Hand-over note after the customer visit

The customer makes drive components for machine builders, on its own lines. It wants a brushless AC servo motor with a holding brake and an encoder, 6,000 a year, for small vertical axes on packaging machines. Loads there must not drop when the power goes off.

**Duty**
- 0.9 Nm continuous at stall, 2.8 Nm peak, and 390 W at 7000 rpm, in 40 °C air, from a 460 V drive.
- The brake holds 0.9 Nm without power and releases on 24 V DC, less 10%.
- Belts pull sideways at the middle of the shaft end: 15 kg at 7000 rpm, or 275 N at 1000 rpm. Bearings should last 20,000 hours.
- Feedback is 2000 lines with index and commutation, on 5 V. The drive also needs an over-temperature signal.

**What it fits**
- Face: 55 mm square, pilot 40 j6 and 2.5 mm high, four 5.8 mm holes on a 63 mm circle. The screws go in from behind.
- Shaft end: 9 j6, 19.7 mm ahead of the face, with a 3 x 3 x 14 mm key and an M3 centre thread.
- The machines' existing M23 quick-lock cables, one for power and one for feedback. They arrive from the front, the side or the rear.

**Room and surroundings**
- At most 210 mm behind the mounting face and 105 mm high over the connectors. Motors stand side by side, so nothing may pass the 55 mm width while the cables run lengthwise.
- At most 2.1 kg.
- IP50 at the shaft, IP65 elsewhere.

**The customer's shop**
- It has needle winders only, and the needle must reach every turn from the bore.
- Final assembly is by hand at benches. Nobody can solder or crimp inside a closed housing, and the rear end must come off for service without cutting wires.

The designer's answer:

Stations are millimetres behind the mounting face.

**What the duty means inside 55 mm**

1. **Load cases.** 7000 rpm is 733 rad/s, so 390 W needs 0.53 Nm at speed. Stall heat, peak torque and belt pull therefore set the sizes. No gearing is needed, and the rotor shaft is the output.

2. **Two magnet rows.** The square leaves room for a 48 mm stator with a 27 mm bore. Two rows of 25.4 mm on a 26.2 mm rotor carry 0.9 Nm at a gap shear of 0.9 / (2π × 0.0131² × 0.0508) = 16 kPa. One row would need twice the current, and so more than twice the heat in the coils. A third row would bring the length from 189.2 to 214.6 mm, over the 210 allowed.

3. **Twelve teeth, one coil each.** A distributed winding has long, crossing end turns, which cost length and are awkward for a needle. Here each tooth takes 72 turns of 0.335 mm wire. A 1.4 mm lane stays free in each slot for the needle, behind a 2.0 mm mouth. Each coil side has 12.6 mm² beside the lane, and its turns fill 10.1. An aramid wedge then closes the lane and parts the phases.

4. **Current and voltage.** I estimate 0.44 Nm per ampere of crest current, or 0.41 hot. Stall takes 0.9 / 0.41 = 2.2 A, and the 6.8 ohm phases lose 1.5 × 2.2² × 6.8 = 49 W cold, and 76 W at 155 °C, where the thermal switches open. At worst, two thirds of that is in one phase. At 7000 rpm the back-EMF is 0.44 × 2/3 × 733 × √1.5 = 263 V between lines, well under 460.

5. **Cogging.** Eight poles and twelve slots cog every 15°. The second row is turned by half of that, 7.5°, to cancel the main ripple. Both rows use the same core, the second one end for end.

**Aluminium that outgrows steel**

6. **Stator fit.** The stack is 48.09 ±0.038 mm in a 48 JS6 bore. Of the nominal 0.09 mm, heat to 125 °C takes 48 × 12e-6 × 105 = 0.06 and leaves 0.03. The housing is an extrusion. A casting 95 mm long would shift its wall by 1.0 mm even with 0.6° of draft, and over the stator the wall is only 3.5 mm thick at the flats.

7. **Bearings.** A sealed 6001 in front locates the shaft. Its outer ring is bonded into the flange, because a press fit would loosen with heat. A sealed 608 floats at the rear against a wave spring (0.8 mm × 48 N/mm = 38 N), and an O-ring in its seat resists creep. With centres at stations 12.5 and 152, the front bearing carries 147 × 161.9 / 139.5 = 171 N at 7000 rpm, and 319 N in the 275 N case. A 6001 rated at 5.1 kN gives about 60,000 hours or more in either case, before fit and preload are counted. Preload raises 171 N to 0.56 × 171 + 2.3 × 38 = 183 N, which leaves about 50,000.

8. **Shaft.** It is C45. Bending at the 9 mm root is 275 × 9.85 / 71.6 = 38 MPa. Peak torque gives at most 2800 / 73.3 = 38 MPa of shear, in the keyed section, taken as 7.2 mm round. Fatigue isn't shown: the 9 mm root is drawn sharp and needs a radius, and root, keyway and circlip groove must be worked out as notches.

**A brake between motor and encoder**

9. **Place.** Behind the rear bearing, the brake would share a room with the encoder and its dust would reach the optics. I put it ahead of that bearing, whose seals, with a grommet in the lead window, keep the dust out.

10. **Holding.** Six springs of 23.3 N press an armature on a friction disc. Two faces at 15.4 mm radius hold 2 × 140 × 0.0154 × 0.4 = 1.7 Nm. Friction may fall to 0.21 before 0.9 Nm is lost.

11. **Release.** At 21.6 V and 120 °C the coil gives about 390 ampere-turns. I estimate a pull of 280 N over the new 0.15 mm gap, against 140 N of springs. Three ground spacers set that gap.

12. **Leads past the brake.** An outside conduit would need two more sealed openings. Instead, three notches in the brake take three moulded ducts, 120° apart, for phase, thermal and brake leads. They wall the leads off from the armature and keep 460 V apart from 24 V on the way past. Each ends in a differently keyed socket, so a plug cannot go into the wrong one.

**Feedback, cables and sealing**

13. **Encoder.** An open code disc on the motor shaft would need a fine reading gap, while shaft and housing grow apart by about 150 × 12e-6 × 80 = 0.14 mm. I buy a closed hollow-shaft unit with its own bearings. Its spring tether takes up 0.7 mm, and slots in the tether trim the commutation by 6° each way.

14. **Connectors.** Two right-angle M23 receptacles swivel through 180°, from front through the outer side to rear. Their axes are 28 mm apart, so the 25.6 mm feet fit side by side.

15. **Joints.** Every housing joint is a spigot with an O-ring. Four M3 x 12 screws hold the flange, and four M3 x 70 screws clamp the brake and rear housings to the stator housing. Scalloped corners let the mounting screws in from behind.

**Making 6,000 a year**

- Front flange, brake housing, rear housing, rear cover: die-cast A380, with spigots and seats turned afterwards. They need draft and cored corners.
- Stator housing: 6063-T6 extrusion, sawn, and bored in one holding.
- Laminations: M270-35A, 0.35 mm, stamped from bonding-varnish strip; 145 per motor.
- Coil formers, lead ducts, brake bobbin: moulded PPS-GF40, for heat.
- Wiring board: FR4. It joins the coils without loose splices.
- Rotor cores and brake hub: sintered steel. The cores are reamed, and the hub is bored and broached.
- Shaft: turned, milled and ground.
- Magnet body and spacers: turned free-cutting steel. The spacers are ground in sets.
- Armature and counter plate: blanked S235, ground flat.
- Friction disc: pressed bakelite lining, faced and broached.
- Brake springs: coiled spring steel.
- Bought: magnets, wire, insulation, resin, bearings, clips, keys, seals, screws, encoder, thermal switches, plugs, grommets, receptacles.

**Order of assembly**

1. Stack and bond the laminations; fit liners and formers; wind; push in the wedges.
2. Add thermal switches, wiring board and two ducts. Shrink the stator into the housing at 180 °C and pot it.
3. Bond the cores to the shaft and the magnets to the cores, wrap, magnetise and balance.
4. Fit the front bearing and rotor to the flange, guide the rotor into the stator and screw up.
5. Build the brake on the bench, gauge its gap and try its release at 21.6 V.
6. Slide the brake over the ducts. Feed it 24 V while the hub goes into the disc's teeth, then add clip and rear bearing.
7. Wire the rear housing complete while it lies open. Put in three plugs with it 30 mm back on its service loops, then close it.
8. Mount the encoder, trim it to the back-EMF, fit the cover and press in the output key.

For service, the cover and encoder come off first, then the rear end, with its receptacles still wired.

**Check against the brief**

- Face, pilot, holes, shaft end, key and thread: met, as given.
- Length behind the face: met, 189.2 mm over the cover screws' heads, without cable plugs. With cables to the rear it is missed if their plugs count: only 21 mm are left behind the receptacles, less than an M23 plug needs. Question to the customer: may plugs pass the 210?
- Height: met, 94 mm. Width: met, 55 mm with the connectors lengthwise, if the cables' plugs are at most 27 mm across, which must be measured.
- Mass: met, about 1.8 kg.
- 0.9 Nm stall, 2.8 Nm peak and 390 W: to be tested. Heat at stall is the doubtful point: coil and case temperatures must be worked out first.
- Brake holding: met by calculation, 1.7 Nm. If power fails in motion, the load's fall before the brake stops it isn't known, and must be worked out with the customer's figures. Release at 21.6 V: to be tested.
- Bearing life: fatigue life met. Grease life missed: at continuous full load in 40 °C air a polyurea grease would last an estimated 13,000 to 19,000 hours. Both bearings are therefore ordered with a PFPE grease, which costs more, but 20,000 hours are not shown until their maker has calculated its life at our temperatures. The encoder's own bearings: not shown, their maker must calculate this too.
- Over-temperature signal: met, three switches open at 155 °C. Feedback: met in its signals; the encoder's temperature at stall is to be tested.
- M23 cables: met from the front, and from the rear if plugs may pass the 210 mm, provided that the pin layout, still to be compared, matches. From the side, each cable must come in on its own connector's side, so two cables from the same side are missed. Question to the customer: can one of the two then be led round to the front or rear?
- IP50 at the shaft, which has only the bearing's own seals, and IP65 elsewhere: to be tested.
- Needle winding: every turn has its lane, but with 10.1 of 12.6 mm² filled it is to be tested. Open wiring and removable rear end: met.

Of the following I accept only the shaft's play; the rest stays open:

- The encoder may reach 117 °C at stall, against its rating of 120. That is too close for an estimate: a unit rated higher, or a heat barrier, is needed.
- The braked shaft has about 1° of play, because the disc must float on its teeth.
- With stack and bore both at their limits, only 0.044 mm of fit is left cold. That is gone at a case temperature near 100 °C, and the resin bonded to the housing must then hold the stator. The stack's tolerance must shrink from ±0.038 to ±0.018 mm, or the resin's hold at 125 °C be proved.
- The brake stops releasing reliably once wear opens the gap to about 0.28 mm, or 0.25 with a very hot coil. Dragging burns the lining and could then drop the load. The motor's manual, not yet written, must therefore have the drive trip on the extra current, and the disc changed before the gap reaches 0.25 mm. A wear test has to set that interval and the trip's level.

**Open points**

The model that follows has none of this yet:

- Shaft fatigue, stator fit, stall and encoder heat, power loss in motion, and the cables' pin layout: hold up release.
- Worn brake: the disc's interval and the trip's level hold up production, as a load could fall.
- Grease and encoder bearings: their makers' calculations of life hold up production until 20,000 hours are shown.
- Cables from one side, plugs past the 210 mm, and the plugs' width: hold up the rear housing's die until the customer answers, as a no could move the receptacles.

design.py (build123d, millimetres) builds the pieces and their assembly, and ends with product, the parts list, where each made piece names the folder of its shop programs. Its other words: bodies: what moves as one, the first standing still; joins: how the copies of a body hold; joints: a tree, each at 0 in the pose drawn; after: joints that move first; holds_by: the pair that keeps a setting, or hand, or load; stops: copies that meet at the end of a range; springs: their two ends; cables: drawn only; order: each copy with the way it comes from, and how far; show: about six seconds of the product at work; stands: false if it is held, hung or bolted down; mounted: what a wall, door or bench holds; in_place: wound, tied or threaded where it sits; carries: the load of its use; yearly: how many are made in a year; spec: the ratings, loads, sizes and flows of such a product; drives: what moves each axis; tools: tool points with their payload; tolerances: datums, sizes and fits that matter, by piece. Part 1 of 3:

FILE: design.py
"""Brushless AC servo motor: 55 mm flange, 0.9 Nm, 7000 rpm, with holding brake and 2000-line encoder.

Pieces are drawn with z along the shaft, pointing to the rear, and y up. A station (_AT) is a distance behind
the mounting face. Receptacle pieces are drawn with z up their swivel axis and the mouth toward -y.
"""
from functools import cache
from math import cos, radians, sin, tan

from build123d import *


# ---- Body sections
SIDE, CORNER_R, CAST_CORNER_R = 55.0, 5.0, 5.5
HALF = SIDE / 2
FLANGE_T, HOUSING_L, BRAKE_HOUSING_L, REAR_L, COVER_L = 9.0, 95.0, 27.5, 39.5, 16.6
BRAKE_HOUSING_AT = FLANGE_T + HOUSING_L
REAR_AT = BRAKE_HOUSING_AT + BRAKE_HOUSING_L
COVER_AT = REAR_AT + REAR_L
STOCK, LEAD_IN = 0.5, 0.5  # machining stock on castings; chamfer on spigots and seats
DRAFT, LONG_DRAFT, CORE_DRAFT = 1.0, 0.6, 2.0
CAST_FILLET, CORE_TIP_R = 1.0, 0.6
BOND_PLAY = 0.02  # in a seat that is bonded with retaining compound for 200 C
CLEAR_R = 40.0  # a turned face runs out beyond the corners

# ---- Spigots between the sections, each with an O-ring of 1 mm cord
END_SPIGOT_D, MID_SPIGOT_D, SPIGOT_L, SPIGOT_PLAY = 47.0, 51.0, 4.0, 0.04
SPIGOT_WALL, SOCKET_L = 2.2, 4.3
CORD, SEAL_DEPTH, SEAL_W, SEAL_LAND = 1.0, 0.8, 1.5, 1.0

# ---- Front flange: IEC 60072 pilot 40 j6, four holes on a 63 circle
PILOT_D, PILOT_H, RECESS_D = 40.0, 2.5, 25.0
PILOT_J6 = (-0.005, 0.011)
MOUNT_PCD, MOUNT_D = 63.0, 5.8
FLANGE_SCREW_PCD, FLANGE_SCREW_ANGLE, FLANGE_SCREW_L = 54.0, 30, 12
M3_CLEAR, M3_HEAD_D, M3_HEAD_DEPTH = 3.4, 6.0, 3.5
FRONT_HUB_D, FRONT_HUB_END, FLANGE_WEB = 33.0, 20.0, 3.0
EDGE_BREAK = 0.3

# ---- Stator housing
GROOVE_PITCH, GROOVE_W, GROOVE_DEPTH, GROOVE_FLOOR = 18.0, 5.2, 2.2, 1.2
SCALLOP_FROM, SCALLOP_R, SCALLOP_L, SCALLOP_FILLET = 17.0, 6.2, 41.0, 1.0
TIE_WIDE, TIE_NARROW, TIE_CLEAR, TIE_L = 23.2, 16.3, 3.6, 70
TIES = [(TIE_WIDE, TIE_NARROW), (-TIE_WIDE, TIE_NARROW), (-TIE_NARROW, -TIE_WIDE), (TIE_NARROW, -TIE_WIDE)]
HOUSING_THREAD, HOUSING_DRILL = 7.5, 9.5

# ---- Bearings, sealed and greased for life: a 6001-2RS C3 is bonded into the flange, and a 608-2RS C3 floats in an O-ring
# that keeps it from creeping
FRONT_BEARING, REAR_BEARING = (12.0, 28.0, 8.0), (8.0, 22.0, 7.0)  # bore, outside, width
FRONT_RACE_D, REAR_RACE_D, FRONT_SEAL_D, REAR_SEAL_D, BEARING_SEAL_T = 17.1, 12.5, 24.8, 19.2, 0.5
BALL_R, RACE_DEPTH, RUBBER_FIT = 2.0, 0.6, 0.6  # rubber rings are this much larger than their seats
FRONT_BEARING_AT, REAR_BEARING_AT = 8.5, 148.5
FRONT_BEARING_END = FRONT_BEARING_AT + FRONT_BEARING[2]
REAR_BEARING_END = REAR_BEARING_AT + REAR_BEARING[2]
FRONT_SEAT_D, CREEP_RING_AT = FRONT_BEARING[1] + BOND_PLAY, REAR_BEARING_AT + REAR_BEARING[2] / 2
SHAFT_CLIP_T, SHAFT_CLIP_GROOVE_D, SHAFT_CLIP_GROOVE_W, HUB_CLIP_GROOVE_D = 1.0, 11.5, 1.1, 9.6  # DIN 471, 12 and 10
BORE_CLIP_T, BORE_CLIP_GROOVE_D, BORE_CLIP_GROOVE_W = 1.2, 29.4, 1.3  # DIN 472, 28
SHAFT_CLIP_SHAPE, BORE_CLIP_SHAPE = (1.8, 2.8, 14), (2.9, 4.2, 18)  # greatest width, eye, half the gap's angle
WAVE_OD, WAVE_ID, WAVE_T, WAVES, WAVE_PRELOAD = 21.8, 16.2, 0.3, 3, 0.2  # 2.8 high when free, 38 N in its gap of 2

# ---- Stator: 12 teeth, 72 turns of 0.335 wire on each, 6.8 ohms a phase, 0.44 Nm an ampere cold and 0.41 hot.
# Beside the needle's lane each coil side has 12.6 mm2, of which its turns take 10.1
TEETH, STATOR_D, STATOR_BORE, SHRINK_FIT = 12, 48.0, 27.0, 0.09  # 0.03 of the fit is left in a housing at 125 C
LAMINATION_BAND, STATOR_SEAT_BAND = (-0.038, 0.038), "JS6"  # both centred, so that the shrink fit stays tight when hot
LAMINATION_T, LAMINATIONS, STACK_AT = 0.35, 145, 34.0
STACK_L = LAMINATIONS * LAMINATION_T
STACK_END = STACK_AT + STACK_L
TOOTH_W, TIP_AT, YOKE_AT, SLOT_MOUTH = 3.6, 14.4, 21.2, 2.0
SLOT_ANGLE = 180 / TEETH
LINER_T, LINER_CUFF, WEDGE_T, NEEDLE_LANE, COIL_GAP, COIL_BEND = 0.2, 1.7, 0.25, 1.4, 0.22, 0.3
FORMER_D, FORMER_T, FORMER_H, FORMER_WALL, GUARD_H = 46.0, 2.0, 9.0, 1.2, 3.8
BOARD_D, BOARD_BORE, BOARD_T = 46.0, 27.6, 1.6
BOARD_AT = STACK_END + FORMER_H
START_PAD_R, END_PAD_R, START_PAD_TURN, COIL_HOLE, LEAD_HOLE = 21.4, 15.1, 2.3, 0.7, 1.0
RESIN_COVER, RESIN_PLAY = 3.0, 0.02  # resin insulates the board's solder joints, and holds the feet of two lead ducts
RESIN_END = BOARD_AT + BOARD_T + RESIN_COVER
THERMAL_ANGLE, LEAD_ANGLE, BRAKE_ANGLE = DUCT_ANGLES = [30, 150, 270]  # thermal, phase and brake leads each have a duct of their own
PHASE_ANGLES = [LEAD_ANGLE - 12, LEAD_ANGLE - START_PAD_TURN, LEAD_ANGLE + 12]  # U, V, W
COIL_ANGLES = [LEAD_ANGLE + (1 - k) * 2 * SLOT_ANGLE for k in range(TEETH)]
SWITCH_R, SWITCH_SIZE, SWITCH_ANGLES = 18.7, (4.4, 7.8, 3.2), [60, 180, 300]  # over its cap; one on a coil head of each phase
LINK_R, LINK_Z, SPLICE_SIZE = 18.2, 6.4, (4.3, 4.2, 1.8)
SWITCH_LEG_R, SWITCH_LEG_ANGLES, SWITCH_HOLE = 20.8, (-4.2, -10.8), 1.7

# ---- Rotor: 8 poles in two rows, offset against cogging
POLES, ROWS, ROW_L, ROW_SKEW = 8, 2, 25.4, 7.5
CORE_AF, CORE_BORE, CORE_KEY_L, CORE_KEYWAY_W, CORE_KEYWAY_TO = 20.6, 13.0, 14.0, 3.04, 7.9
MAGNET_W, MAGNET_T, MAGNET_EDGE, WRAP_T = 8.2, 2.6, 1.0, 0.2

# ---- Shaft: 9 j6 end with a DIN 6885 key and a DIN 332 tapped centre
SHAFT_D, SHAFT_OUT, SHAFT_CHAMFER, KEY_ANGLE = 9.0, 19.7, 0.5, -125
KEY_W, KEY_L, KEYWAY_DEPTH, KEY_FIT, KEY_EDGE = 3.0, 14.0, 1.8, 0.02, 0.16
END_THREAD, END_DRILL, END_SINK_D = 9.0, 11.5, 4.1
COLLAR_D, NECK_D, HUB_BORE, HUB_PLAY, JOURNAL_FIT = 15.0, 11.8, 10.0, 0.02, 0.005  # journals k5
SHAFT_J6, FRONT_K5, REAR_K5 = (-0.002, 0.007), (0.001, 0.009), (0.001, 0.007)
STUB_D, STUB_PLAY, STUB_AT, STUB_FLAT, STUB_FLAT_AT, SHAFT_END = 6.0, 0.02, 157.0, 2.6, 162.5, 170.0

# ---- Brake: six springs of 23.3 N on two faces at 15.4 mm radius hold 1.7 Nm at a friction of 0.4, and 0.9 Nm down to 0.21.
# At 21.6 V and 120 C the coil's 390 ampere-turns pull 280 N over the new gap, and still lift the springs over 0.28 (0.25 at 155 C).
# The spacers are ground to suit disc and armature, for a gap within 0.02; the braked shaft has 1 degree of play
BRAKE_WALL_Z, BRAKE_SEAT_Z, BRAKE_PILOT_L, BRAKE_WALL_HOLE = -SPIGOT_L, -1.0, 1.5, 28.0
BRAKE_D, PLATE_D, BRAKE_BORE, BRAKE_BODY_L = 46.0, 45.4, 13.2, 23.0
NOTCH_AT, NOTCH_W, PLATE_NOTCH_AT, PLATE_NOTCH_W, NOTCH_R = 17.85, 13.4, 17.5, 14.0, 1.0  # three notches take the lead ducts
COIL_ROOM_ID, COIL_ROOM_OD, COIL_ROOM_L, LEAD_SLOT_W, LEAD_SLOT_L = 22.6, 34.0, 19.0, 5.0, 15.0
BOBBIN_T, BOBBIN_L, BOBBIN_PLAY, BOBBIN_DRAFT = 1.0, 18.8, 0.1, 1.5
BOBBIN_ID, BOBBIN_OD = COIL_ROOM_ID + 2 * BOBBIN_PLAY, COIL_ROOM_OD - 2 * BOBBIN_PLAY
BRAKE_PCD, BRAKE_SCREW_L, BRAKE_FIXING_L, SINK_D = 40.0, 16, 8, 6.8
BRAKE_THREAD, BRAKE_DRILL, FIXING_THREAD, FIXING_DRILL = 8.0, 9.5, 6.5, 8.0
BRAKE_SCREW_ANGLES = [60, 180, 300]  # from the notch of the coil's leads
SPRING_ANGLES = [30 + 60 * k for k in range(6)]
SPRING_OD, SPRING_WIRE, SPRING_COILS, SPRING_FREE, SPRING_POCKET_D, SPRING_POCKET_L = 3.2, 0.6, 14, 17.5, 3.5, 13.0
AIR_GAP, ARMATURE_T, DISC_T, PLATE_T = 0.15, 3.8, 3.0, 2.3
SPACER_D, SPACER_BORE, SPACER_PLAY, SPACER_BREAK = 5.0, 3.2, 0.1, 0.15
SPACER_L = AIR_GAP + ARMATURE_T + DISC_T
DISC_D, LINING_ID, DISC_RELIEF, DISC_BOSS_D, DISC_L, DISC_STOCK, PLATE_BORE = 33.4, 28.0, 0.3, 24.0, 5.5, 0.25, 26.0
SPLINES, SPLINE_ROOT_D, SPLINE_TIP_D, SPLINE_ROOT_W, SPLINE_TIP_W, SPLINE_PLAY, SPLINE_LEAD = 16, 17.0, 20.0, 2.1, 1.4, 0.05, 0.8
SPLINE_CLEAR = 0.2  # over tips and roots: the flanks alone centre the disc, which floats on the hub's teeth as sintered
HUB_L, HUB_KEY_L, KEYWAY_PLAY, HUB_KEYWAY_W, HUB_KEYWAY_TO = 8.0, 6.0, 0.1, 3.01, 6.4
HUB_GAP = 0.8  # the gap to the armature outlasts heat and end play
BRAKE_AT = BRAKE_HOUSING_AT + BRAKE_SEAT_Z
POLE_AT = BRAKE_AT + BRAKE_BODY_L
ARMATURE_AT = POLE_AT + AIR_GAP
DISC_AT = ARMATURE_AT + ARMATURE_T
PLATE_AT = DISC_AT + DISC_T
HUB_AT = DISC_AT + HUB_GAP
HUB_END = HUB_AT + HUB_L
WINDOW_AT, WINDOW_W, WINDOW_R = 17.6, 13.8, 23.2  # the ducts' windows in the brake housing's wall

# ---- Lead ducts, each with a keyed socket at its rear end
DUCT_FROM, DUCT_W, DUCT_H, DUCT_WALL, DUCT_FLOOR, DUCT_L = 18.0, 12.7, 3.5, 1.0, 0.9, 34.5
DUCT_HOLE_Z, DUCT_HOLE, CHEEK_L, CHEEK_RIB = 17.0, (6.0, 8.0), 6.0, (0.5, 1.2)
PLUG_W, PLUG_H, PLUG_PITCH, PLUG_WALL, PLUG_KEY_W, PLUG_FIT = DUCT_W - 2 * DUCT_WALL, 3.8, 3.0, 0.6, 1.2, 0.04
PLUG_FLOOR, PLUG_MOUTH, PLUG_END, CRIMP_D, CRIMP_L, CRIMP_IN, SLEEVE_D = 3.5, 7.5, 11.5, 2.0, 2.0, 0.8, 1.6
PLUG_R = DUCT_FROM + PLUG_H / 2
DUCT_AT = {THERMAL_ANGLE: BOARD_AT + BOARD_T, LEAD_ANGLE: BOARD_AT + BOARD_T, BRAKE_ANGLE: RESIN_END + 0.4}
PLUG_WAYS = {THERMAL_ANGLE: (0, -1), LEAD_ANGLE: (-1, 0, 1), BRAKE_ANGLE: (-1, 1)}  # the ways that hold a contact
PLUG_KEYS = {THERMAL_ANGLE: -1, LEAD_ANGLE: 0, BRAKE_ANGLE: 1}  # the way that the key lies over, so that no plug fits another's socket

# ---- Rear housing and cover
REAR_HUB_D, REAR_HUB_Z, REAR_WALL_Z, ENCODER_SEAT_Z, STUB_HOLE_D = 28.0, 12.5, 26.0, 30.5, 14.0
ENCODER_ROOM_D, RIB_W, RIB_Y, RIB_Z = 45.6, 13.0, 20.3, 5.9
PORT_D, PORT_FLOOR, PAD_EDGE_R, PAD_STOCK = 13.0, 13.5, 0.8, 1.3
SIGNAL_ANGLE, SIGNAL_R, SIGNAL_WINDOW = 135, 19.6, (12.0, 4.4)
EARTH_R, EARTH_ANGLE, EARTH_SEAT_Z, EARTH_SEAT_D, EARTH_PAD_W = 18.4, -20, 24.5, 8.0, 6.4  # a spot face, masked from the paint
LUG_T, WASHER_T, EARTH_SCREW_L = 0.8, 0.4, 8
COVER_SCREW_X, COVER_SCREW_UP, COVER_SCREW_DOWN, COVER_SCREW_L = 22.0, 22.0, 18.5, 22
COVER_SCREWS = [(s * COVER_SCREW_X, y) for y in (COVER_SCREW_UP, -COVER_SCREW_DOWN) for s in (1, -1)]
COVER_THREAD, COVER_DRILL, COVER_WALL, COVER_EDGE_R = 7.0, 8.5, 2.2, 0.8
COVER_BOSS_D, COVER_BOSS_H = 46.0, 0.8
COVER_FACE = COVER_L - COVER_BOSS_H

# ---- Cored pockets in the castings' corners
CORED_D, SMALL_CORED_D, CORED_HOLE_D, COVER_LEAD_D, FOOT_LEAD_D, CORED_SKIN = 5.0, 3.8, 3.1, 2.3, 1.4, 1.4
CORED_AT, CORED_SIDE, CORED_FROM, CORED_LOW, SMALL_CORED_R = 22.6, 15.6, 18.8, 23.4, 26.9
SHORT_CORED_L, CORED_L, DEEP_CORED_L = 10.5, 14.0, 23.0

# ---- Encoder: closed, with a blind hollow shaft in two bearings of its own, which keep the reading gap. Its spring tether gives
# 0.7 along the shaft to tolerances and heat, and the slots in its feet trim the commutation by 6 degrees each way
TETHER_AT = REAR_AT + ENCODER_SEAT_Z
TETHER_T, TETHER_LIFT, TETHER_OD, TETHER_ID, TETHER_ARM_W, TETHER_FOOT_W, TETHER_TRIM = 0.25, 1.0, 27.0, 21.0, 5.0, 11.0, 6
ENCODER_AT = TETHER_AT + 2 * TETHER_LIFT + TETHER_T
ENCODER_D, ENCODER_H, ENCODER_BASE, ENCODER_PCD, ENCODER_ANGLE, ENCODER_SCREW_L = 34.0, 12.25, 2.0, 40.0, 45, 5
ENCODER_BEARING, ENCODER_BOSS_D, ENCODER_PLAY = (10.0, 15.0, 3.0), 18.0, 0.05
ENCODER_HUB_D, ENCODER_HUB_AT, ENCODER_HUB_FLOOR, LABYRINTH = ENCODER_BEARING[0], 163.5, 2.5, 0.15
CODE_DISC_D, CODE_DISC_T, CODE_DISC_AT, TRACK_R = 28.0, 1.0, 171.5, 11.5
ENCODER_BOARD_AT = ENCODER_AT + ENCODER_H
CHIPS_AT = ENCODER_BOARD_AT + BOARD_T
SOCKET_R, SOCKET_SIZE, WAY_PITCH = 8.0, (4.5, 14.0, 3.2), 0.9

# ---- M23 x 1 right-angle receptacles
SWIVEL_AT, SWIVEL_X, MOUTH_Y, TOP_H, BARREL_Z = 149.7, 14.0, -39.1, 39.0, 24.9
FOOT_W, FOOT_T, FOOT_PITCH, FOOT_HOLE, FOOT_THREAD, FOOT_DRILL = 25.6, 2.2, 19.8, 2.7, 4.6, 5.8
FOOT_SEAL_D, FOOT_CORD, FOOT_SEAL_W = 16.0, 1.5, 2.0
BASE_H, BASE_D, BASE_PAD_W, BASE_PAD_H, FOOT_NOTCH = 12.0, 25.0, 14.6, 9.3, 5.2
SWIVEL_D, SWIVEL_BORE, SWIVEL_Z, SWIVEL_BEAD_D, SWIVEL_PLAY = 19.0, 15.0, 3.5, 20.6, 0.05
SWIVEL_SEAL_Z, STOP_R, STOP_D, STOP_H, SWIVEL_RANGE = 8.5, 10.4, 1.2, 1.2, 180
HOOD_R, HOOD_FRONT, HOOD_REAR, HOOD_RIDGE_W, HOOD_RIDGE_FALL, HOOD_BORE = 12.9, -20.5, 13.7, 9.0, 1.0, 18.0
HOOD_SEAM = [(14.0, 36.0), (7.2, 31.3), (5.4, 31.1), (-11.9, BASE_H)]  # y, z
HOOD_SCREW_Y, HOOD_SCREW_Z = 10.4, 37.2
HOOD_FLUTES, HOOD_FLUTE_L, HOOD_RING_D, HOOD_PANEL_R, HOOD_PANEL_Y, HOOD_LINE = [(10.7, 6.6), (9.2, 8.8)], 24.0, 4.6, 5.3, -2.6, 0.3
THREAD_D, THREAD_ROOT_D, BARREL_D, BARREL_BORE, BARREL_TAIL_D, BARREL_TAIL = 23.0, 21.9, 21.6, 19.8, 20.0, 3.0
POWER_THREADS, SIGNAL_THREADS, BARREL_FLAT_W, BARREL_FLATS = 8, 12, 3.8, (-8, 40, 140, 188, 270)
POWER_FACE, SIGNAL_FACE, PIN_BACK = -27.8, -30.5, -17.5
EARTH_PIN_TIP, POWER_PIN_TIP, BRAKE_PIN_TIP, SIGNAL_PIN_TIP = -38.6, -37.4, -36.5, -36.5  # earth makes first and breaks last
POWER_PIN_D, SMALL_PIN_D = 2.0, 1.0
PIN_COLLAR, PIN_BEAD_Z, PIN_BEAD_L, EARTH_LEAF_T = 0.3, 3.0, 1.5, 0.5
SHROUD_L = 6.0  # the power insert reaches 3 past the crimps: 4.9 of creepage to the shell, 9.5 from a phase to the brake
PHASE_PINS, EARTH_PIN = {"A": (-5.8, -0.2), "B": (-2.9, 4.8), "C": (2.9, 4.8)}, (5.8, -0.2)  # x, z seen from the mouth
POWER_PINS = PHASE_PINS | {"D": EARTH_PIN}
BRAKE_PINS = {"F": (0, 0), "G": (0, -3.6)}
SPARE_WAYS = [(-3.1, -5.4), (3.1, -5.4), (0, -6.8)]
SIGNAL_RING_R, SIGNAL_INNER_R, SIGNAL_INSERT_D = 6.3, 3.2, 16.4

# ---- Leads, and the grommets that grip them. All are PTFE for 600 V and 200 C: phases and earth 0.5 mm2, and brake and
# thermal leads 0.25 mm2 under a reinforced wall of 0.4
LEAD_WIRE, SIGNAL_WIRE = 1.5, 0.7  # over the insulation
GROMMET_L, GROMMET_LIP, SIGNAL_BUNDLE_D = 5.0, 0.6, 3.4
POWER_BUNDLE = {"A": (-1.5, 2.3), "B": (-1.5, 0.3), "C": (-1.5, -1.7), "D": (0.6, 4.2), "F": (2.0, -2.0), "G": (1.6, -4.0)}  # x, z in the grommet
THERMAL_BUNDLE = [(3.3, -3.1), (1.3, -3.1)]


def polar(r, angle):
    return r * cos(radians(angle)), r * sin(radians(angle))


def lean(height, draft):
    """How far a drafted wall moves over a height."""
    return height * tan(radians(draft))


MOUNT_HOLES = [polar(MOUNT_PCD / 2, 45 + 90 * k) for k in range(4)]
FLANGE_SCREWS = [polar(FLANGE_SCREW_PCD / 2, FLANGE_SCREW_ANGLE + 90 * k) for k in range(4)]
FLANGE_POCKETS = [polar(SMALL_CORED_R, 90 * k - FLANGE_SCREW_ANGLE) for k in range(4)]
BRAKE_SCREWS = [polar(BRAKE_PCD / 2, a) for a in BRAKE_SCREW_ANGLES]
BRAKE_SPRINGS = [polar(BRAKE_PCD / 2, a) for a in SPRING_ANGLES]
BRAKE_FIXINGS = [polar(BRAKE_PCD / 2, BRAKE_ANGLE + a) for a in BRAKE_SCREW_ANGLES]
ENCODER_SCREWS = [polar(ENCODER_PCD / 2, ENCODER_ANGLE + a) for a in (0, 180)]
EARTH_STUD = polar(EARTH_R, EARTH_ANGLE)
FOOT_SCREWS = [(a * FOOT_PITCH / 2, b * FOOT_PITCH / 2) for a in (1, -1) for b in (1, -1)]
PORTS = [(s * SWIVEL_X, SWIVEL_AT - REAR_AT) for s in (1, -1)]  # x, z on the rear housing's top
PAD_SCREWS = [(x + a, z + b) for x, z in PORTS for a, b in FOOT_SCREWS]
COVER_POCKETS = [(s * x, y) for x, y in ((CORED_AT, CORED_SIDE), (CORED_SIDE, CORED_AT), (CORED_SIDE, -CORED_AT)) for s in (1, -1)]
SIDE_POCKETS = [polar(SMALL_CORED_R, a) for a in (-FLANGE_SCREW_ANGLE, 180 + FLANGE_SCREW_ANGLE)]
UPPER_FRONT_POCKETS = [(s * CORED_FROM, CORED_AT) for s in (1, -1)]
REAR_FACE_POCKETS = [([(s * CORED_SIDE, CORED_AT) for s in (1, -1)], CORED_D, CORED_L),
                     ([*SIDE_POCKETS, *[(s * CORED_AT, -CORED_LOW) for s in (1, -1)]], SMALL_CORED_D, CORED_L),
                     (TIES, CORED_HOLE_D, CORED_L), (COVER_SCREWS, COVER_LEAD_D, COVER_DRILL)]  # places, diameter, depth
SIGNAL_WAYS = {n: polar(SIGNAL_RING_R, 90 - n * 360 / 11) for n in range(1, 12)}
SIGNAL_WAYS |= {n: polar(SIGNAL_INNER_R, 90 - (n - 12) * 72) for n in range(12, 17)} | {17: (0, 0)}
ENCODER_PINS, THERMAL_PINS = [1, 2, 3, 4, 5, 6, 9, 10, 15, 16, 17], [14, 13]
SIGNAL_PINS = sorted(ENCODER_PINS + THERMAL_PINS)
SIGNAL_BUNDLE = sorted([polar(1.3, 90 + 40 * k) for k in range(9)] + [polar(0.4, 180 * k) for k in range(2)], key=lambda xz: xz[1])
ENCODER_WAYS = [(k - 5) * WAY_PITCH for k in range(len(ENCODER_PINS))]
BASE = (Align.CENTER, Align.CENTER, Align.MIN)
TOP = (Align.CENTER, Align.CENTER, Align.MAX)


# ================================================================ Sketches that several pieces share

def half_section(points, rounded=(), radius=CAST_FILLET, plane=Plane.XZ):
    """A closed outline of (r, z) points to revolve; the corners listed in rounded get the casting fillet."""
    with BuildSketch(plane) as section:
        Polygon(*points, align=None)
        corners = [section.vertices().sort_by_distance((*points[k], 0))[0] for k in rounded]
        if corners:
            fillet(corners, radius)
    return section.sketch


def spigot_line(d, face, way):
    """The turned line of a spigot that stands on a joint face, from its tip out to the corners."""
    r, tip = (d - SPIGOT_PLAY) / 2, face + way * SPIGOT_L
    return [(r - 2 * LEAD_IN, tip + way * LEAD_IN), (r, tip - way * LEAD_IN), (r, face), (CLEAR_R, face)]


def spigot_waste(d, face, way):
    line = spigot_line(d, face, way)
    return half_section([*line, (CLEAR_R, line[0][1])])


def seal_groove(d, face, way):
    near, far = face + way * SEAL_LAND, face + way * (SEAL_LAND + SEAL_W)
    return half_section([(d / 2 - SEAL_DEPTH, near), (d / 2, near), (d / 2, far), (d / 2 - SEAL_DEPTH, far)])


def spigot_ring(d, face, way, length=SPIGOT_L):
    """The cast ring that a spigot is turned from."""
    r, skin, tip = d / 2 + STOCK, face + way * STOCK, face + way * length
    root = r + lean(length - STOCK, CORE_DRAFT)
    return half_section([(0, face), (root + 0.7, face), (root + 0.7, skin), (root, skin), (r, tip), (0, tip)], [3], 0.6)


def bore_waste(line):
    """All that lies between a bored line and the axis."""
    return half_section([(0, line[0][1]), *line, (0, line[-1][1])])


def tapped_hole(d, core, thread, drill):
    """A blind hole below z = 0: the thread at its major diameter, then the tap drill and its point."""
    with BuildPart() as hole:
        revolve(half_section([(0, 0), (d / 2, 0), (d / 2, -thread), (core / 2, -thread), (core / 2, -drill),
                              (0, -drill - 0.3 * core)]), Axis.Z)
    return hole.part


def pins(places, d, z):
    """The feet of a die's core pins."""
    with BuildSketch(Plane.XY.offset(z)) as feet:
        with Locations(*places):
            Circle(d / 2)
    return feet.sketch


def cores(feet, depth):
    """Drafted core pins with rounded tips, standing on a sketch."""
    with BuildPart() as steel:
        extrude(feet, depth, taper=CORE_DRAFT)
        fillet(steel.edges().group_by(Axis.Z)[-1 if depth > 0 else 0], CORE_TIP_R)
    return steel.part


def corner_pockets(z, upper, more=0.0):
    """Cored slots beside the tie screws, which keep the walls of a casting's corners even."""
    middle, length = (CORED_FROM + CORED_AT) / 2, CORED_AT - CORED_FROM
    with BuildSketch(Plane.XY.offset(z)) as pockets:
        with Locations((CORED_AT, -middle), (-CORED_AT, -middle)):
            SlotCenterToCenter(length, CORED_D + 2 * more, rotation=90)
        if upper:
            with Locations((middle, CORED_AT), (-middle, CORED_AT)):
                SlotCenterToCenter(length, CORED_D + 2 * more)
    return pockets.sketch


M3_HOUSING_HOLE = tapped_hole(3, 2.5, HOUSING_THREAD, HOUSING_DRILL)
M3_COVER_HOLE = tapped_hole(3, 2.5, COVER_THREAD, COVER_DRILL)
M3_END_HOLE = tapped_hole(3, 2.5, END_THREAD, END_DRILL)
M3_BRAKE_HOLE = tapped_hole(3, 2.5, BRAKE_THREAD, BRAKE_DRILL)
M3_FIXING_HOLE = tapped_hole(3, 2.5, FIXING_THREAD, FIXING_DRILL)
M25_FOOT_HOLE = tapped_hole(2.5, 2.05, FOOT_THREAD, FOOT_DRILL)


# ================================================================ Housings

PILOT_LINE = [(RECESS_D / 2 - 1, -PILOT_H), (PILOT_D / 2 - EDGE_BREAK, -PILOT_H), (PILOT_D / 2, EDGE_BREAK - PILOT_H),
              (PILOT_D / 2, 0), (CLEAR_R, 0)]
FRONT_SEAT_LINE = [(FRONT_SEAT_D / 2 + 2 * EDGE_BREAK, FRONT_HUB_END + EDGE_BREAK),
                   (FRONT_SEAT_D / 2, FRONT_HUB_END - EDGE_BREAK), (FRONT_SEAT_D / 2, FRONT_BEARING_AT),
                   (RECESS_D / 2, FRONT_BEARING_AT), (RECESS_D / 2, -PILOT_H - 1)]


@cache
def cast_front_flange():
    """The die casting: the parting lies on the plate's rear face."""
    parting, nose = FLANGE_T + STOCK, -PILOT_H - STOCK
    hub, rim, tip = FRONT_HUB_D / 2, END_SPIGOT_D / 2 - SPIGOT_WALL, FLANGE_T + SPIGOT_L
    recess, seat, shoulder = RECESS_D / 2 - STOCK, FRONT_BEARING[1] / 2 - STOCK, FRONT_BEARING_AT + STOCK
    with BuildPart() as casting:
        with BuildSketch(Plane.XY.offset(parting)):
            RectangleRounded(SIDE, SIDE, CORNER_R)
        extrude(amount=-(FLANGE_T + 2 * STOCK), taper=DRAFT)
        revolve(spigot_ring(PILOT_D, 0, -1, -nose), Axis.Z)
        revolve(spigot_ring(END_SPIGOT_D, FLANGE_T, 1), Axis.Z)
        revolve(half_section([(0, tip), (rim, tip), (rim - lean(tip - FLANGE_WEB, CORE_DRAFT), FLANGE_WEB), (0, FLANGE_WEB)], [2]),
                Axis.Z, mode=Mode.SUBTRACT)
        foot = hub + lean(FRONT_HUB_END - FLANGE_WEB, CORE_DRAFT)
        revolve(half_section([(0, FRONT_HUB_END), (hub, FRONT_HUB_END), (foot, FLANGE_WEB), (foot + 2, FLANGE_WEB),
                              (foot + 2, 0), (0, 0)], [2]), Axis.Z)
        revolve(bore_waste([(seat, FRONT_HUB_END), (seat - lean(FRONT_HUB_END - shoulder, CORE_DRAFT), shoulder),
                            (recess - lean(shoulder - nose, CORE_DRAFT), shoulder), (recess, nose)]), Axis.Z, mode=Mode.SUBTRACT)
        extrude(pins(MOUNT_HOLES, MOUNT_D - STOCK, -STOCK), FLANGE_T + 2 * STOCK, taper=CORE_DRAFT, mode=Mode.SUBTRACT)
        extrude(pins(FLANGE_SCREWS, M3_HEAD_D - STOCK, -STOCK), M3_HEAD_DEPTH, taper=CORE_DRAFT, mode=Mode.SUBTRACT)
        add(cores(pins(FLANGE_POCKETS, SMALL_CORED_D, parting), FLANGE_WEB - parting), mode=Mode.SUBTRACT)
    return casting.part


def make_front_flange():
    with BuildPart() as flange:
        add(cast_front_flange())
        revolve(half_section([*PILOT_LINE, (CLEAR_R, -PILOT_H - 1), (PILOT_LINE[0][0], -PILOT_H - 1)]), Axis.Z, mode=Mode.SUBTRACT)
        revolve(spigot_waste(END_SPIGOT_D, FLANGE_T, 1), Axis.Z, mode=Mode.SUBTRACT)
        revolve(seal_groove(END_SPIGOT_D, FLANGE_T, 1), Axis.Z, mode=Mode.SUBTRACT)
        revolve(bore_waste(FRONT_SEAT_LINE), Axis.Z, mode=Mode.SUBTRACT)
        with Locations((0, 0, FRONT_BEARING_END)):
            Cylinder(BORE_CLIP_GROOVE_D / 2, BORE_CLIP_GROOVE_W, align=BASE, mode=Mode.SUBTRACT)
        with Locations(*MOUNT_HOLES):
            Cylinder(MOUNT_D / 2, FLANGE_T, align=BASE, mode=Mode.SUBTRACT)
        with Locations(*FLANGE_SCREWS):
            Cylinder(M3_CLEAR / 2, FLANGE_T, align=BASE, mode=Mode.SUBTRACT)
            Cylinder(M3_HEAD_D / 2, M3_HEAD_DEPTH, align=BASE, mode=Mode.SUBTRACT)
    return flange.part


HOUSING_BORE_LINE = [(MID_SPIGOT_D / 2 + 2 * LEAD_IN, HOUSING_L + LEAD_IN), (MID_SPIGOT_D / 2, HOUSING_L - LEAD_IN),
                     (MID_SPIGOT_D / 2, HOUSING_L - SOCKET_L), (STATOR_D / 2 + EDGE_BREAK, HOUSING_L - SOCKET_L),
                     (STATOR_D / 2, HOUSING_L - SOCKET_L - EDGE_BREAK), (STATOR_D / 2, STACK_AT - FLANGE_T),
                     (END_SPIGOT_D / 2, STACK_AT - FLANGE_T), (END_SPIGOT_D / 2, LEAD_IN), (END_SPIGOT_D / 2 + 2 * LEAD_IN, -LEAD_IN)]


def housing_section():
    """The outside of the extruded profile: a rounded square with two V grooves in each of its left and right sides."""
    with BuildSketch() as section:
        RectangleRounded(SIDE, SIDE, CORNER_R)
        with PolarLocations(HALF, 2):
            with GridLocations(0, GROOVE_PITCH, 1, 2):
                Polygon((0, -GROOVE_W / 2), (0, GROOVE_W / 2), (-GROOVE_DEPTH, GROOVE_FLOOR / 2), (-GROOVE_DEPTH, -GROOVE_FLOOR / 2),
                        align=None, mode=Mode.SUBTRACT)
    return section.sketch


def make_stator_housing():
    with BuildPart(mode=Mode.PRIVATE) as scallop:
        with BuildSketch():
            with Locations((SCALLOP_FROM, SCALLOP_FROM)):
                RectangleRounded(HALF, HALF, SCALLOP_R, align=Align.MIN)
        extrude(amount=SCALLOP_L)
        fillet(scallop.edges().group_by(Axis.Z)[-1], SCALLOP_FILLET)
    with BuildPart() as housing:
        extrude(housing_section(), HOUSING_L)
        revolve(bore_waste(HOUSING_BORE_LINE), Axis.Z, mode=Mode.SUBTRACT)
        with PolarLocations(0, 4):
            add(scallop.part, mode=Mode.SUBTRACT)
        with Locations(*FLANGE_SCREWS):
            add(M3_HOUSING_HOLE, rotation=(180, 0, 0), mode=Mode.SUBTRACT)
        with Locations(*[(x, y, HOUSING_L) for x, y in TIES]):
            add(M3_HOUSING_HOLE, mode=Mode.SUBTRACT)
    return housing.part


ROOM_R = MID_SPIGOT_D / 2 - SPIGOT_WALL
BRAKE_SOCKET_LINE = [(MID_SPIGOT_D / 2 + 2 * LEAD_IN, BRAKE_HOUSING_L + LEAD_IN), (MID_SPIGOT_D / 2, BRAKE_HOUSING_L - LEAD_IN),
                     (MID_SPIGOT_D / 2, BRAKE_HOUSING_L - SOCKET_L), (ROOM_R - 1, BRAKE_HOUSING_L - SOCKET_L)]
BRAKE_SEAT_LINE = [(BRAKE_D / 2 + EDGE_BREAK / 2, BRAKE_SEAT_Z + BRAKE_PILOT_L),
                   (BRAKE_D / 2, BRAKE_SEAT_Z + BRAKE_PILOT_L - EDGE_BREAK), (BRAKE_D / 2, BRAKE_SEAT_Z),
                   (BRAKE_WALL_HOLE / 2 - 1, BRAKE_SEAT_Z)]


@cache
def cast_brake_housing():
    """The die casting: the parting lies on the rear face."""
    parting, step, floor = BRAKE_HOUSING_L + STOCK, BRAKE_SEAT_Z + BRAKE_PILOT_L, BRAKE_SEAT_Z + STOCK
    socket, ledge, hole = MID_SPIGOT_D / 2 - STOCK, BRAKE_HOUSING_L - SOCKET_L + STOCK, BRAKE_WALL_HOLE / 2
    pilot = BRAKE_D / 2 - STOCK
    with BuildPart() as casting:
        with BuildSketch(Plane.XY.offset(parting)):
            RectangleRounded(SIDE, SIDE, CAST_CORNER_R)
        extrude(amount=-(BRAKE_HOUSING_L + 2 * STOCK), taper=LONG_DRAFT)
        revolve(spigot_ring(MID_SPIGOT_D, 0, -1), Axis.Z)
        revolve(half_section([(0, parting), (socket, parting), (socket - lean(SOCKET_L, CORE_DRAFT), ledge),
                              (ROOM_R + lean(ledge - step, CORE_DRAFT), ledge), (ROOM_R, step),
                              (pilot, step), (pilot - STOCK, floor), (hole, floor),
                              (hole - lean(floor - BRAKE_WALL_Z, CORE_DRAFT), BRAKE_WALL_Z), (0, BRAKE_WALL_Z)],
                             [2, 6], 0.55), Axis.Z, mode=Mode.SUBTRACT)
        with BuildSketch(Plane.XY.offset(step)) as windows:
            with PolarLocations(WINDOW_AT, len(DUCT_ANGLES), BRAKE_ANGLE):
                Rectangle(HALF, WINDOW_W, align=(Align.MIN, Align.CENTER))
            Circle(WINDOW_R, mode=Mode.INTERSECT)
            fillet(windows.vertices(), CORE_TIP_R)
        extrude(amount=BRAKE_WALL_Z - step, taper=CORE_DRAFT, mode=Mode.SUBTRACT)
        add(cores(corner_pockets(parting, True), -CORED_L), mode=Mode.SUBTRACT)
        add(cores(corner_pockets(-STOCK, True), SHORT_CORED_L), mode=Mode.SUBTRACT)
    return casting.part


def make_brake_housing():
    with BuildPart() as housing:
        add(cast_brake_housing())
        split(bisect_by=Plane.XY.offset(BRAKE_HOUSING_L), keep=Keep.BOTTOM)
        revolve(spigot_waste(MID_SPIGOT_D, 0, -1), Axis.Z, mode=Mode.SUBTRACT)
        revolve(seal_groove(MID_SPIGOT_D, 0, -1), Axis.Z, mode=Mode.SUBTRACT)
        revolve(bore_waste(BRAKE_SOCKET_LINE), Axis.Z, mode=Mode.SUBTRACT)
        revolve(bore_waste(BRAKE_SEAT_LINE), Axis.Z, mode=Mode.SUBTRACT)
        with Locations(*TIES):
            Cylinder(TIE_CLEAR / 2, BRAKE_HOUSING_L, align=BASE, mode=Mode.SUBTRACT)
        with Locations(*[(x, y, BRAKE_WALL_Z) for x, y in BRAKE_FIXINGS]):
            Cylinder(M3_CLEAR / 2, BRAKE_SEAT_Z - BRAKE_WALL_Z, align=BASE, mode=Mode.SUBTRACT)
            Cone(SINK_D / 2, 0, SINK_D / 2, align=BASE, mode=Mode.SUBTRACT)
    return housing.part


REAR_SEAT_LINE = [(REAR_BEARING[1] / 2 + 2 * LEAD_IN, REAR_HUB_Z - LEAD_IN), (REAR_BEARING[1] / 2, REAR_HUB_Z + LEAD_IN),
                  (REAR_BEARING[1] / 2, REAR_WALL_Z), (STUB_HOLE_D / 2, REAR_WALL_Z), (STUB_HOLE_D / 2, ENCODER_SEAT_Z + 1)]
ENCODER_ROOM_LINE = [(END_SPIGOT_D / 2 + 2 * LEAD_IN, REAR_L + LEAD_IN), (END_SPIGOT_D / 2, REAR_L - LEAD_IN),
                     (END_SPIGOT_D / 2, REAR_L - SOCKET_L), (ENCODER_ROOM_D / 2, REAR_L - SOCKET_L),
                     (ENCODER_ROOM_D / 2, ENCODER_SEAT_Z), (STUB_HOLE_D / 2 + EDGE_BREAK, ENCODER_SEAT_Z),
                     (STUB_HOLE_D / 2 - EDGE_BREAK, ENCODER_SEAT_Z - 2 * EDGE_BREAK)]


def top_cores():
    """The side core of the lead ports and the foot screws' leads. It stops short of the room, and the cutter takes out the skin."""
    with BuildPart() as core:
        for places, floor, tip in ((PORTS, PORT_FLOOR + STOCK, PORT_D / 2 - 1), (PAD_SCREWS, HALF - FOOT_DRILL + STOCK, FOOT_LEAD_D / 2)):
            with Locations(*[Location((x, floor, z), (-90, 0, 0)) for x, z in places]):
                Cone(tip, tip + lean(SIDE, CORE_DRAFT), SIDE, align=BASE)
        Cylinder(ROOM_R + CORED_SKIN - STOCK, REAR_L, align=BASE, mode=Mode.SUBTRACT)
        with Locations((0, HALF + 5, 0)):
            Box(SIDE, SIDE, REAR_L, align=(Align.CENTER, Align.MIN, Align.MIN))
    return core.part


@cache
def cast_rear_housing():
    """The die casting: the parting lies on the rear face, and the top carries stock for the receptacles' pad."""
    parting, floor, back = REAR_L + STOCK, REAR_WALL_Z - STOCK, ENCODER_SEAT_Z + STOCK
    hub, seat, hole, room = REAR_HUB_D / 2, REAR_BEARING[1] / 2 - STOCK, STUB_HOLE_D / 2 - STOCK, ENCODER_ROOM_D / 2 - STOCK
    with BuildPart() as casting:
        with BuildSketch(Plane.XY.offset(parting)) as outline:
            with Locations((0, PAD_STOCK / 2)):
                Rectangle(SIDE, SIDE + PAD_STOCK)
            fillet(outline.vertices().group_by(Axis.Y)[0], CAST_CORNER_R)
            fillet(outline.vertices().group_by(Axis.Y)[-1], 2 * PAD_EDGE_R)
        extrude(amount=-(REAR_L + 2 * STOCK), taper=LONG_DRAFT)
        revolve(spigot_ring(MID_SPIGOT_D, 0, -1), Axis.Z)
        revolve(half_section([(0, -SPIGOT_L), (ROOM_R, -SPIGOT_L), (ROOM_R - lean(SPIGOT_L + REAR_WALL_Z, DRAFT), REAR_WALL_Z),
                              (hub + lean(REAR_WALL_Z - REAR_HUB_Z, CORE_DRAFT), REAR_WALL_Z), (hub, REAR_HUB_Z), (seat, REAR_HUB_Z),
                              (seat - lean(floor - REAR_HUB_Z, CORE_DRAFT), floor), (hole, floor),
                              (hole - lean(back - floor, CORE_DRAFT), back), (room, back),
                              (room + lean(parting - back, 2 * CORE_DRAFT), parting), (0, parting)], [2, 3, 6, 9]), Axis.Z, mode=Mode.SUBTRACT)
        # A rib under the top keeps the inner screws of the receptacles' feet in blind holes
        with BuildSketch(Plane.XY.offset(REAR_WALL_Z + 1)):
            with Locations((0, RIB_Y - 0.5)):
                RectangleRounded(RIB_W + 2, HALF - RIB_Y - 1, 1.5, align=(Align.CENTER, Align.MIN))
        extrude(amount=RIB_Z - REAR_WALL_Z - 1, taper=DRAFT)
        with BuildSketch(Plane.XY.offset(REAR_WALL_Z + 1)):
            with PolarLocations(EARTH_R, 1, EARTH_ANGLE):
                RectangleRounded(HALF - hub - 1, EARTH_PAD_W, 1)
        extrude(amount=EARTH_SEAT_Z - STOCK - REAR_WALL_Z - 1, taper=2 * CORE_DRAFT)
        with BuildSketch(Plane.XY.offset(back + CAST_FILLET)):
            with PolarLocations(SIGNAL_R, 1, SIGNAL_ANGLE):
                SlotOverall(*SIGNAL_WINDOW, rotation=90)
        extrude(amount=REAR_WALL_Z - back - 2 * CAST_FILLET, taper=CORE_DRAFT, mode=Mode.SUBTRACT)
        add(cores(corner_pockets(-STOCK, False), DEEP_CORED_L), mode=Mode.SUBTRACT)
        add(cores(pins(UPPER_FRONT_POCKETS, CORED_D, -STOCK), SHORT_CORED_L), mode=Mode.SUBTRACT)
        add(cores(pins(TIES, CORED_HOLE_D, -STOCK), CORED_L), mode=Mode.SUBTRACT)
        for places, d, depth in REAR_FACE_POCKETS:
            add(cores(pins(places, d, parting), -depth), mode=Mode.SUBTRACT)
        add(top_cores(), mode=Mode.SUBTRACT)
    return casting.part

def make_rear_housing():
    with BuildPart() as housing:
        add(cast_rear_housing())
        split(bisect_by=Plane.XY.offset(REAR_L), keep=Keep.BOTTOM)
        split(bisect_by=Plane.ZX.offset(HALF), keep=Keep.BOTTOM)
        revolve(spigot_waste(MID_SPIGOT_D, 0, -1), Axis.Z, mode=Mode.SUBTRACT)
        revolve(seal_groove(MID_SPIGOT_D, 0, -1), Axis.Z, mode=Mode.SUBTRACT)
        revolve(bore_waste(REAR_SEAT_LINE), Axis.Z, mode=Mode.SUBTRACT)
        with Locations((0, 0, CREEP_RING_AT - REAR_AT)):
            Cylinder(REAR_BEARING[1] / 2 + SEAL_DEPTH, SEAL_W, mode=Mode.SUBTRACT)
        revolve(bore_waste(ENCODER_ROOM_LINE), Axis.Z, mode=Mode.SUBTRACT)
        with Locations((*EARTH_STUD, EARTH_SEAT_Z)):
            Cylinder(EARTH_SEAT_D / 2, 2 * STOCK, align=TOP, mode=Mode.SUBTRACT)
        with Locations(*[(x, y, REAR_L) for x, y in TIES]):
            Cylinder(TIE_CLEAR / 2, REAR_L, align=TOP, mode=Mode.SUBTRACT)
            Cylinder(M3_HEAD_D / 2, M3_HEAD_DEPTH, align=TOP, mode=Mode.SUBTRACT)
        with Locations(*[(x, y, REAR_L) for x, y in COVER_SCREWS]):
            add(M3_COVER_HOLE, mode=Mode.SUBTRACT)
        with BuildSketch(Plane.XY.offset(ENCODER_SEAT_Z)):
            with Locations(*ENCODER_SCREWS):
                Circle(2.5 / 2)
            with Locations(EARTH_STUD):
                Circle(3 / 2)
        extrude(amount=EARTH_SEAT_Z - ENCODER_SEAT_Z, mode=Mode.SUBTRACT)
        with Locations(*[Location((x, HALF, z), (-90, 0, 0)) for x, z in PORTS]):
            Cylinder(PORT_D / 2, HALF - PORT_FLOOR, align=TOP, mode=Mode.SUBTRACT)
        with Locations(*[Location((x, HALF, z), (-90, 0, 0)) for x, z in PAD_SCREWS]):
            add(M25_FOOT_HOLE, mode=Mode.SUBTRACT)
    return housing.part


@cache
def cast_rear_cover():
    """The die casting: the parting lies on the front face."""
    room, floor = END_SPIGOT_D / 2 - SPIGOT_WALL, COVER_L - COVER_WALL
    with BuildPart() as casting:
        with BuildSketch(Plane.XY.offset(-STOCK)):
            RectangleRounded(SIDE, SIDE, CAST_CORNER_R)
        extrude(amount=COVER_FACE + STOCK, taper=DRAFT)
        fillet(casting.edges().group_by(Axis.Z)[-1], COVER_EDGE_R)
        with Locations((0, 0, COVER_FACE)):
            Cone(COVER_BOSS_D / 2 + COVER_BOSS_H / 2, COVER_BOSS_D / 2, COVER_BOSS_H, align=BASE)
        revolve(spigot_ring(END_SPIGOT_D, 0, -1), Axis.Z)
        revolve(half_section([(0, -SPIGOT_L), (room, -SPIGOT_L), (room - lean(SPIGOT_L + floor, CORE_DRAFT), floor), (0, floor)], [2]),
                Axis.Z, mode=Mode.SUBTRACT)
        add(cores(pins(COVER_POCKETS, CORED_D, -STOCK), COVER_FACE - COVER_WALL + STOCK), mode=Mode.SUBTRACT)
        for places, d in ((SIDE_POCKETS, SMALL_CORED_D), (COVER_SCREWS, CORED_HOLE_D)):
            add(cores(pins(places, d, -STOCK), SHORT_CORED_L), mode=Mode.SUBTRACT)
    return casting.part


def make_rear_cover():
    with BuildPart() as cover:
        add(cast_rear_cover())
        revolve(spigot_waste(END_SPIGOT_D, 0, -1), Axis.Z, mode=Mode.SUBTRACT)
        revolve(seal_groove(END_SPIGOT_D, 0, -1), Axis.Z, mode=Mode.SUBTRACT)
        with Locations(*COVER_SCREWS):
            Cylinder(M3_CLEAR / 2, COVER_L, align=BASE, mode=Mode.SUBTRACT)
    return cover.part


# ================================================================ Stator

def slot_outline(inset=0.0):
    """The corners of the slot that lies along +x, from one side of its mouth round to the other."""
    c, s = cos(radians(SLOT_ANGLE)), sin(radians(SLOT_ANGLE))
    flank, tip, yoke = TOOTH_W / 2 + inset, TIP_AT + inset, YOKE_AT - inset
    beside_tooth = [(along * c + flank * s, along * s - flank * c) for along in (tip, yoke)]
    side = [((tip - s * SLOT_MOUTH / 2) / c, SLOT_MOUTH / 2), *beside_tooth]
    return [*[(x, -y) for x, y in side], (yoke / c, 0), *side[::-1]]


def slot_punch():
    """A slot with its mouth, which runs into the bore."""
    mouth = STATOR_BORE / 2 - 1
    return [(mouth, -SLOT_MOUTH / 2), *slot_outline(), (mouth, SLOT_MOUTH / 2)]


def slotted_ring(outside, bore):
    """The stator's section, with a tooth along +x."""
    with BuildSketch() as ring:
        Circle(outside / 2)
        Circle(bore / 2, mode=Mode.SUBTRACT)
        with PolarLocations(0, TEETH, SLOT_ANGLE):
            Polygon(*slot_punch(), align=None, mode=Mode.SUBTRACT)
    return ring.sketch


def make_lamination():
    with BuildPart() as lamination:
        extrude(slotted_ring(STATOR_D + SHRINK_FIT, STATOR_BORE), LAMINATION_T)
    return lamination.part


def make_slot_liner():
    with BuildPart() as liner:
        with BuildSketch(Plane.XY.offset(-LINER_CUFF)):
            Polygon(*slot_outline(), *slot_outline(LINER_T)[::-1], align=None)
        extrude(amount=STACK_L + 2 * LINER_CUFF)
    return liner.part


def make_slot_wedge():
    """Pushed into the needle's lane after winding: its cap overlaps both lips of the liner, and its web parts the two phases."""
    c, s = cos(radians(SLOT_ANGLE)), sin(radians(SLOT_ANGLE))
    (x, y), tip, web = slot_outline(LINER_T)[-2], TIP_AT + LINER_T, WEDGE_T / 2
    side = [(x, y), (x + c * WEDGE_T, y + s * WEDGE_T), ((tip + WEDGE_T - s * web) / c, web), ((YOKE_AT - LINER_T - s * web) / c, web)]
    with BuildPart() as wedge:
        with BuildSketch(Plane.XY.offset(-FORMER_T)):
            Polygon((tip / c, 0), *[(x, -y) for x, y in side], *side[::-1], align=None)
        extrude(amount=STACK_L + 2 * FORMER_T)
    return wedge.part


@cache
def make_coil_former():
    """Covers one end of the stack; its rim carries the wiring board, and its guards keep the turns out of the bore."""
    rim, bore = FORMER_D / 2, STATOR_BORE / 2
    with BuildPart() as former:
        extrude(slotted_ring(FORMER_D, STATOR_BORE), FORMER_T)
        slope = lean(FORMER_H - FORMER_T, DRAFT)
        revolve(half_section([(rim - FORMER_WALL, FORMER_T), (rim, FORMER_T), (rim - slope, FORMER_H),
                              (rim - FORMER_WALL + slope, FORMER_H)]), Axis.Z)
        with BuildSketch(Plane.XY.offset(FORMER_T)):
            RegularPolygon(TIP_AT, TEETH, major_radius=False, rotation=SLOT_ANGLE)
            Circle(bore, mode=Mode.SUBTRACT)
            with PolarLocations(bore, TEETH, SLOT_ANGLE):
                Rectangle(4, SLOT_MOUTH, mode=Mode.SUBTRACT)
        extrude(amount=GUARD_H - FORMER_T)
    return former.part


def coil_build(x):
    """How thick the turns lie at a place along the tooth, up to the needle's lane."""
    return lean(x, SLOT_ANGLE) - NEEDLE_LANE / 2 / cos(radians(SLOT_ANGLE)) - TOOTH_W / 2 - COIL_GAP


@cache
def make_coil(ends=True):
    """The winding on the tooth along +x: it builds up toward the yoke, as the slot widens. Its two ends rise into the board."""
    core_w, core_l = TOOTH_W + 2 * COIL_GAP, STACK_L + 2 * FORMER_T
    with BuildPart() as coil:
        for x in (TIP_AT + COIL_GAP + WEDGE_T, YOKE_AT - COIL_GAP):
            build = coil_build(x)
            with BuildSketch(Plane.YZ.offset(x)):
                with Locations((0, STACK_L / 2)):
                    RectangleRounded(core_w + 2 * build, core_l + 2 * build, build + COIL_BEND)
        loft(ruled=True)
        with BuildSketch(Plane.YZ):
            with Locations((0, STACK_L / 2)):
                RectangleRounded(core_w, core_l, COIL_BEND)
        extrude(amount=YOKE_AT, mode=Mode.SUBTRACT)
        if ends:
            head, (x, y) = STACK_L + FORMER_T + 1, polar(START_PAD_R, START_PAD_TURN)
            with Locations((x, y, head), (END_PAD_R, 0, head)):
                Cylinder(COIL_HOLE / 2 - 0.05, FORMER_H - FORMER_T + BOARD_T - 0.8, align=BASE)
            with Locations((x, y, head + 0.4)):
                Box(1, 0.4, 0.4, align=(Align.MAX, Align.CENTER, Align.CENTER))
    return coil.part


START_PADS = [polar(START_PAD_R, a + START_PAD_TURN) for a in COIL_ANGLES]
END_PADS = [polar(END_PAD_R, a) for a in COIL_ANGLES]
PHASE_PADS = [polar(START_PAD_R, a) for a in PHASE_ANGLES]
SWITCH_WAYS = [polar(SWITCH_LEG_R, THERMAL_ANGLE + a) for a in SWITCH_LEG_ANGLES]


def make_wiring_board():
    """Joins four coils in series for each phase, and the three phases in star."""
    with BuildPart() as board:
        Cylinder(BOARD_D / 2, BOARD_T, align=BASE)
        Hole(BOARD_BORE / 2)
        with Locations(*START_PADS, *END_PADS):
            Hole(COIL_HOLE / 2)
        with Locations(*PHASE_PADS):
            Hole(LEAD_HOLE / 2)
        with Locations(*SWITCH_WAYS):
            Hole(SWITCH_HOLE / 2)
    return board.part


@cache
def make_thermal_switch():
    """Three switches in series, each in an insulating cap, on one ring of wire. Drawn from the stack's end, with the duct along +x."""
    with BuildPart() as switch:
        with Locations((0, 0, LINK_Z)):
            Torus(LINK_R, LEAD_WIRE / 2)
        with PolarLocations(SWITCH_R, len(SWITCH_ANGLES), SWITCH_ANGLES[0]):
            with Locations(Location((0, 0, FORMER_T + coil_build(SWITCH_R) + 2 * RESIN_PLAY), (0, -SLOT_ANGLE, 0))):
                Box(*SWITCH_SIZE, align=BASE)
        # The two legs leave a sleeved splice, and pass through the board without touching its copper
        with Locations((0, 0, LINK_Z)):
            with PolarLocations((LINK_R + SWITCH_LEG_R) / 2, 1, sum(SWITCH_LEG_ANGLES) / 2):
                Box(*SPLICE_SIZE)
            with Locations(*[polar(SWITCH_LEG_R, a) for a in SWITCH_LEG_ANGLES]):
                Cylinder(LEAD_WIRE / 2, RESIN_END - STACK_END - LINK_Z, align=BASE)
    return switch.part


def make_potting(rear):
    """The resin round the coil heads of one end. At the rear it also closes round the wiring board, out to the housing."""
    bore, seat, board_top = STATOR_BORE / 2, STATOR_D / 2 - RESIN_PLAY, FORMER_H + BOARD_T
    with BuildPart() as potting:
        with Locations((0, 0, FORMER_T)):
            Cylinder(FORMER_D / 2 - FORMER_WALL - RESIN_PLAY, FORMER_H - FORMER_T, align=BASE)
        with BuildSketch():
            RegularPolygon(TIP_AT + RESIN_PLAY, TEETH, major_radius=False, rotation=SLOT_ANGLE)
        extrude(amount=FORMER_H, mode=Mode.SUBTRACT)
        if rear:
            revolve(half_section([(bore, GUARD_H), (TIP_AT + 2, GUARD_H), (TIP_AT + 2, FORMER_H), (BOARD_BORE / 2, FORMER_H),
                                  (BOARD_BORE / 2, board_top), (BOARD_D / 2, board_top), (BOARD_D / 2, 0), (seat, 0),
                                  (seat, board_top + RESIN_COVER), (bore, board_top + RESIN_COVER)]), Axis.Z)
            add(make_thermal_switch(), rotation=(0, 0, THERMAL_ANGLE - LEAD_ANGLE), mode=Mode.SUBTRACT)
            with Locations(*[Location((0, 0, board_top), (0, 0, a - LEAD_ANGLE)) for a in (LEAD_ANGLE, THERMAL_ANGLE)]):
                add(make_lead_duct(), mode=Mode.SUBTRACT)
            with Locations(*[(*polar(START_PAD_R, a - LEAD_ANGLE), board_top) for a in PHASE_ANGLES]):
                Cylinder(LEAD_WIRE / 2 + RESIN_PLAY, RESIN_COVER, align=BASE, mode=Mode.SUBTRACT)
        with Locations((0, 0, -STACK_L)):
            with PolarLocations(0, TEETH):
                add(make_coil(rear), mode=Mode.SUBTRACT)
    return potting.part
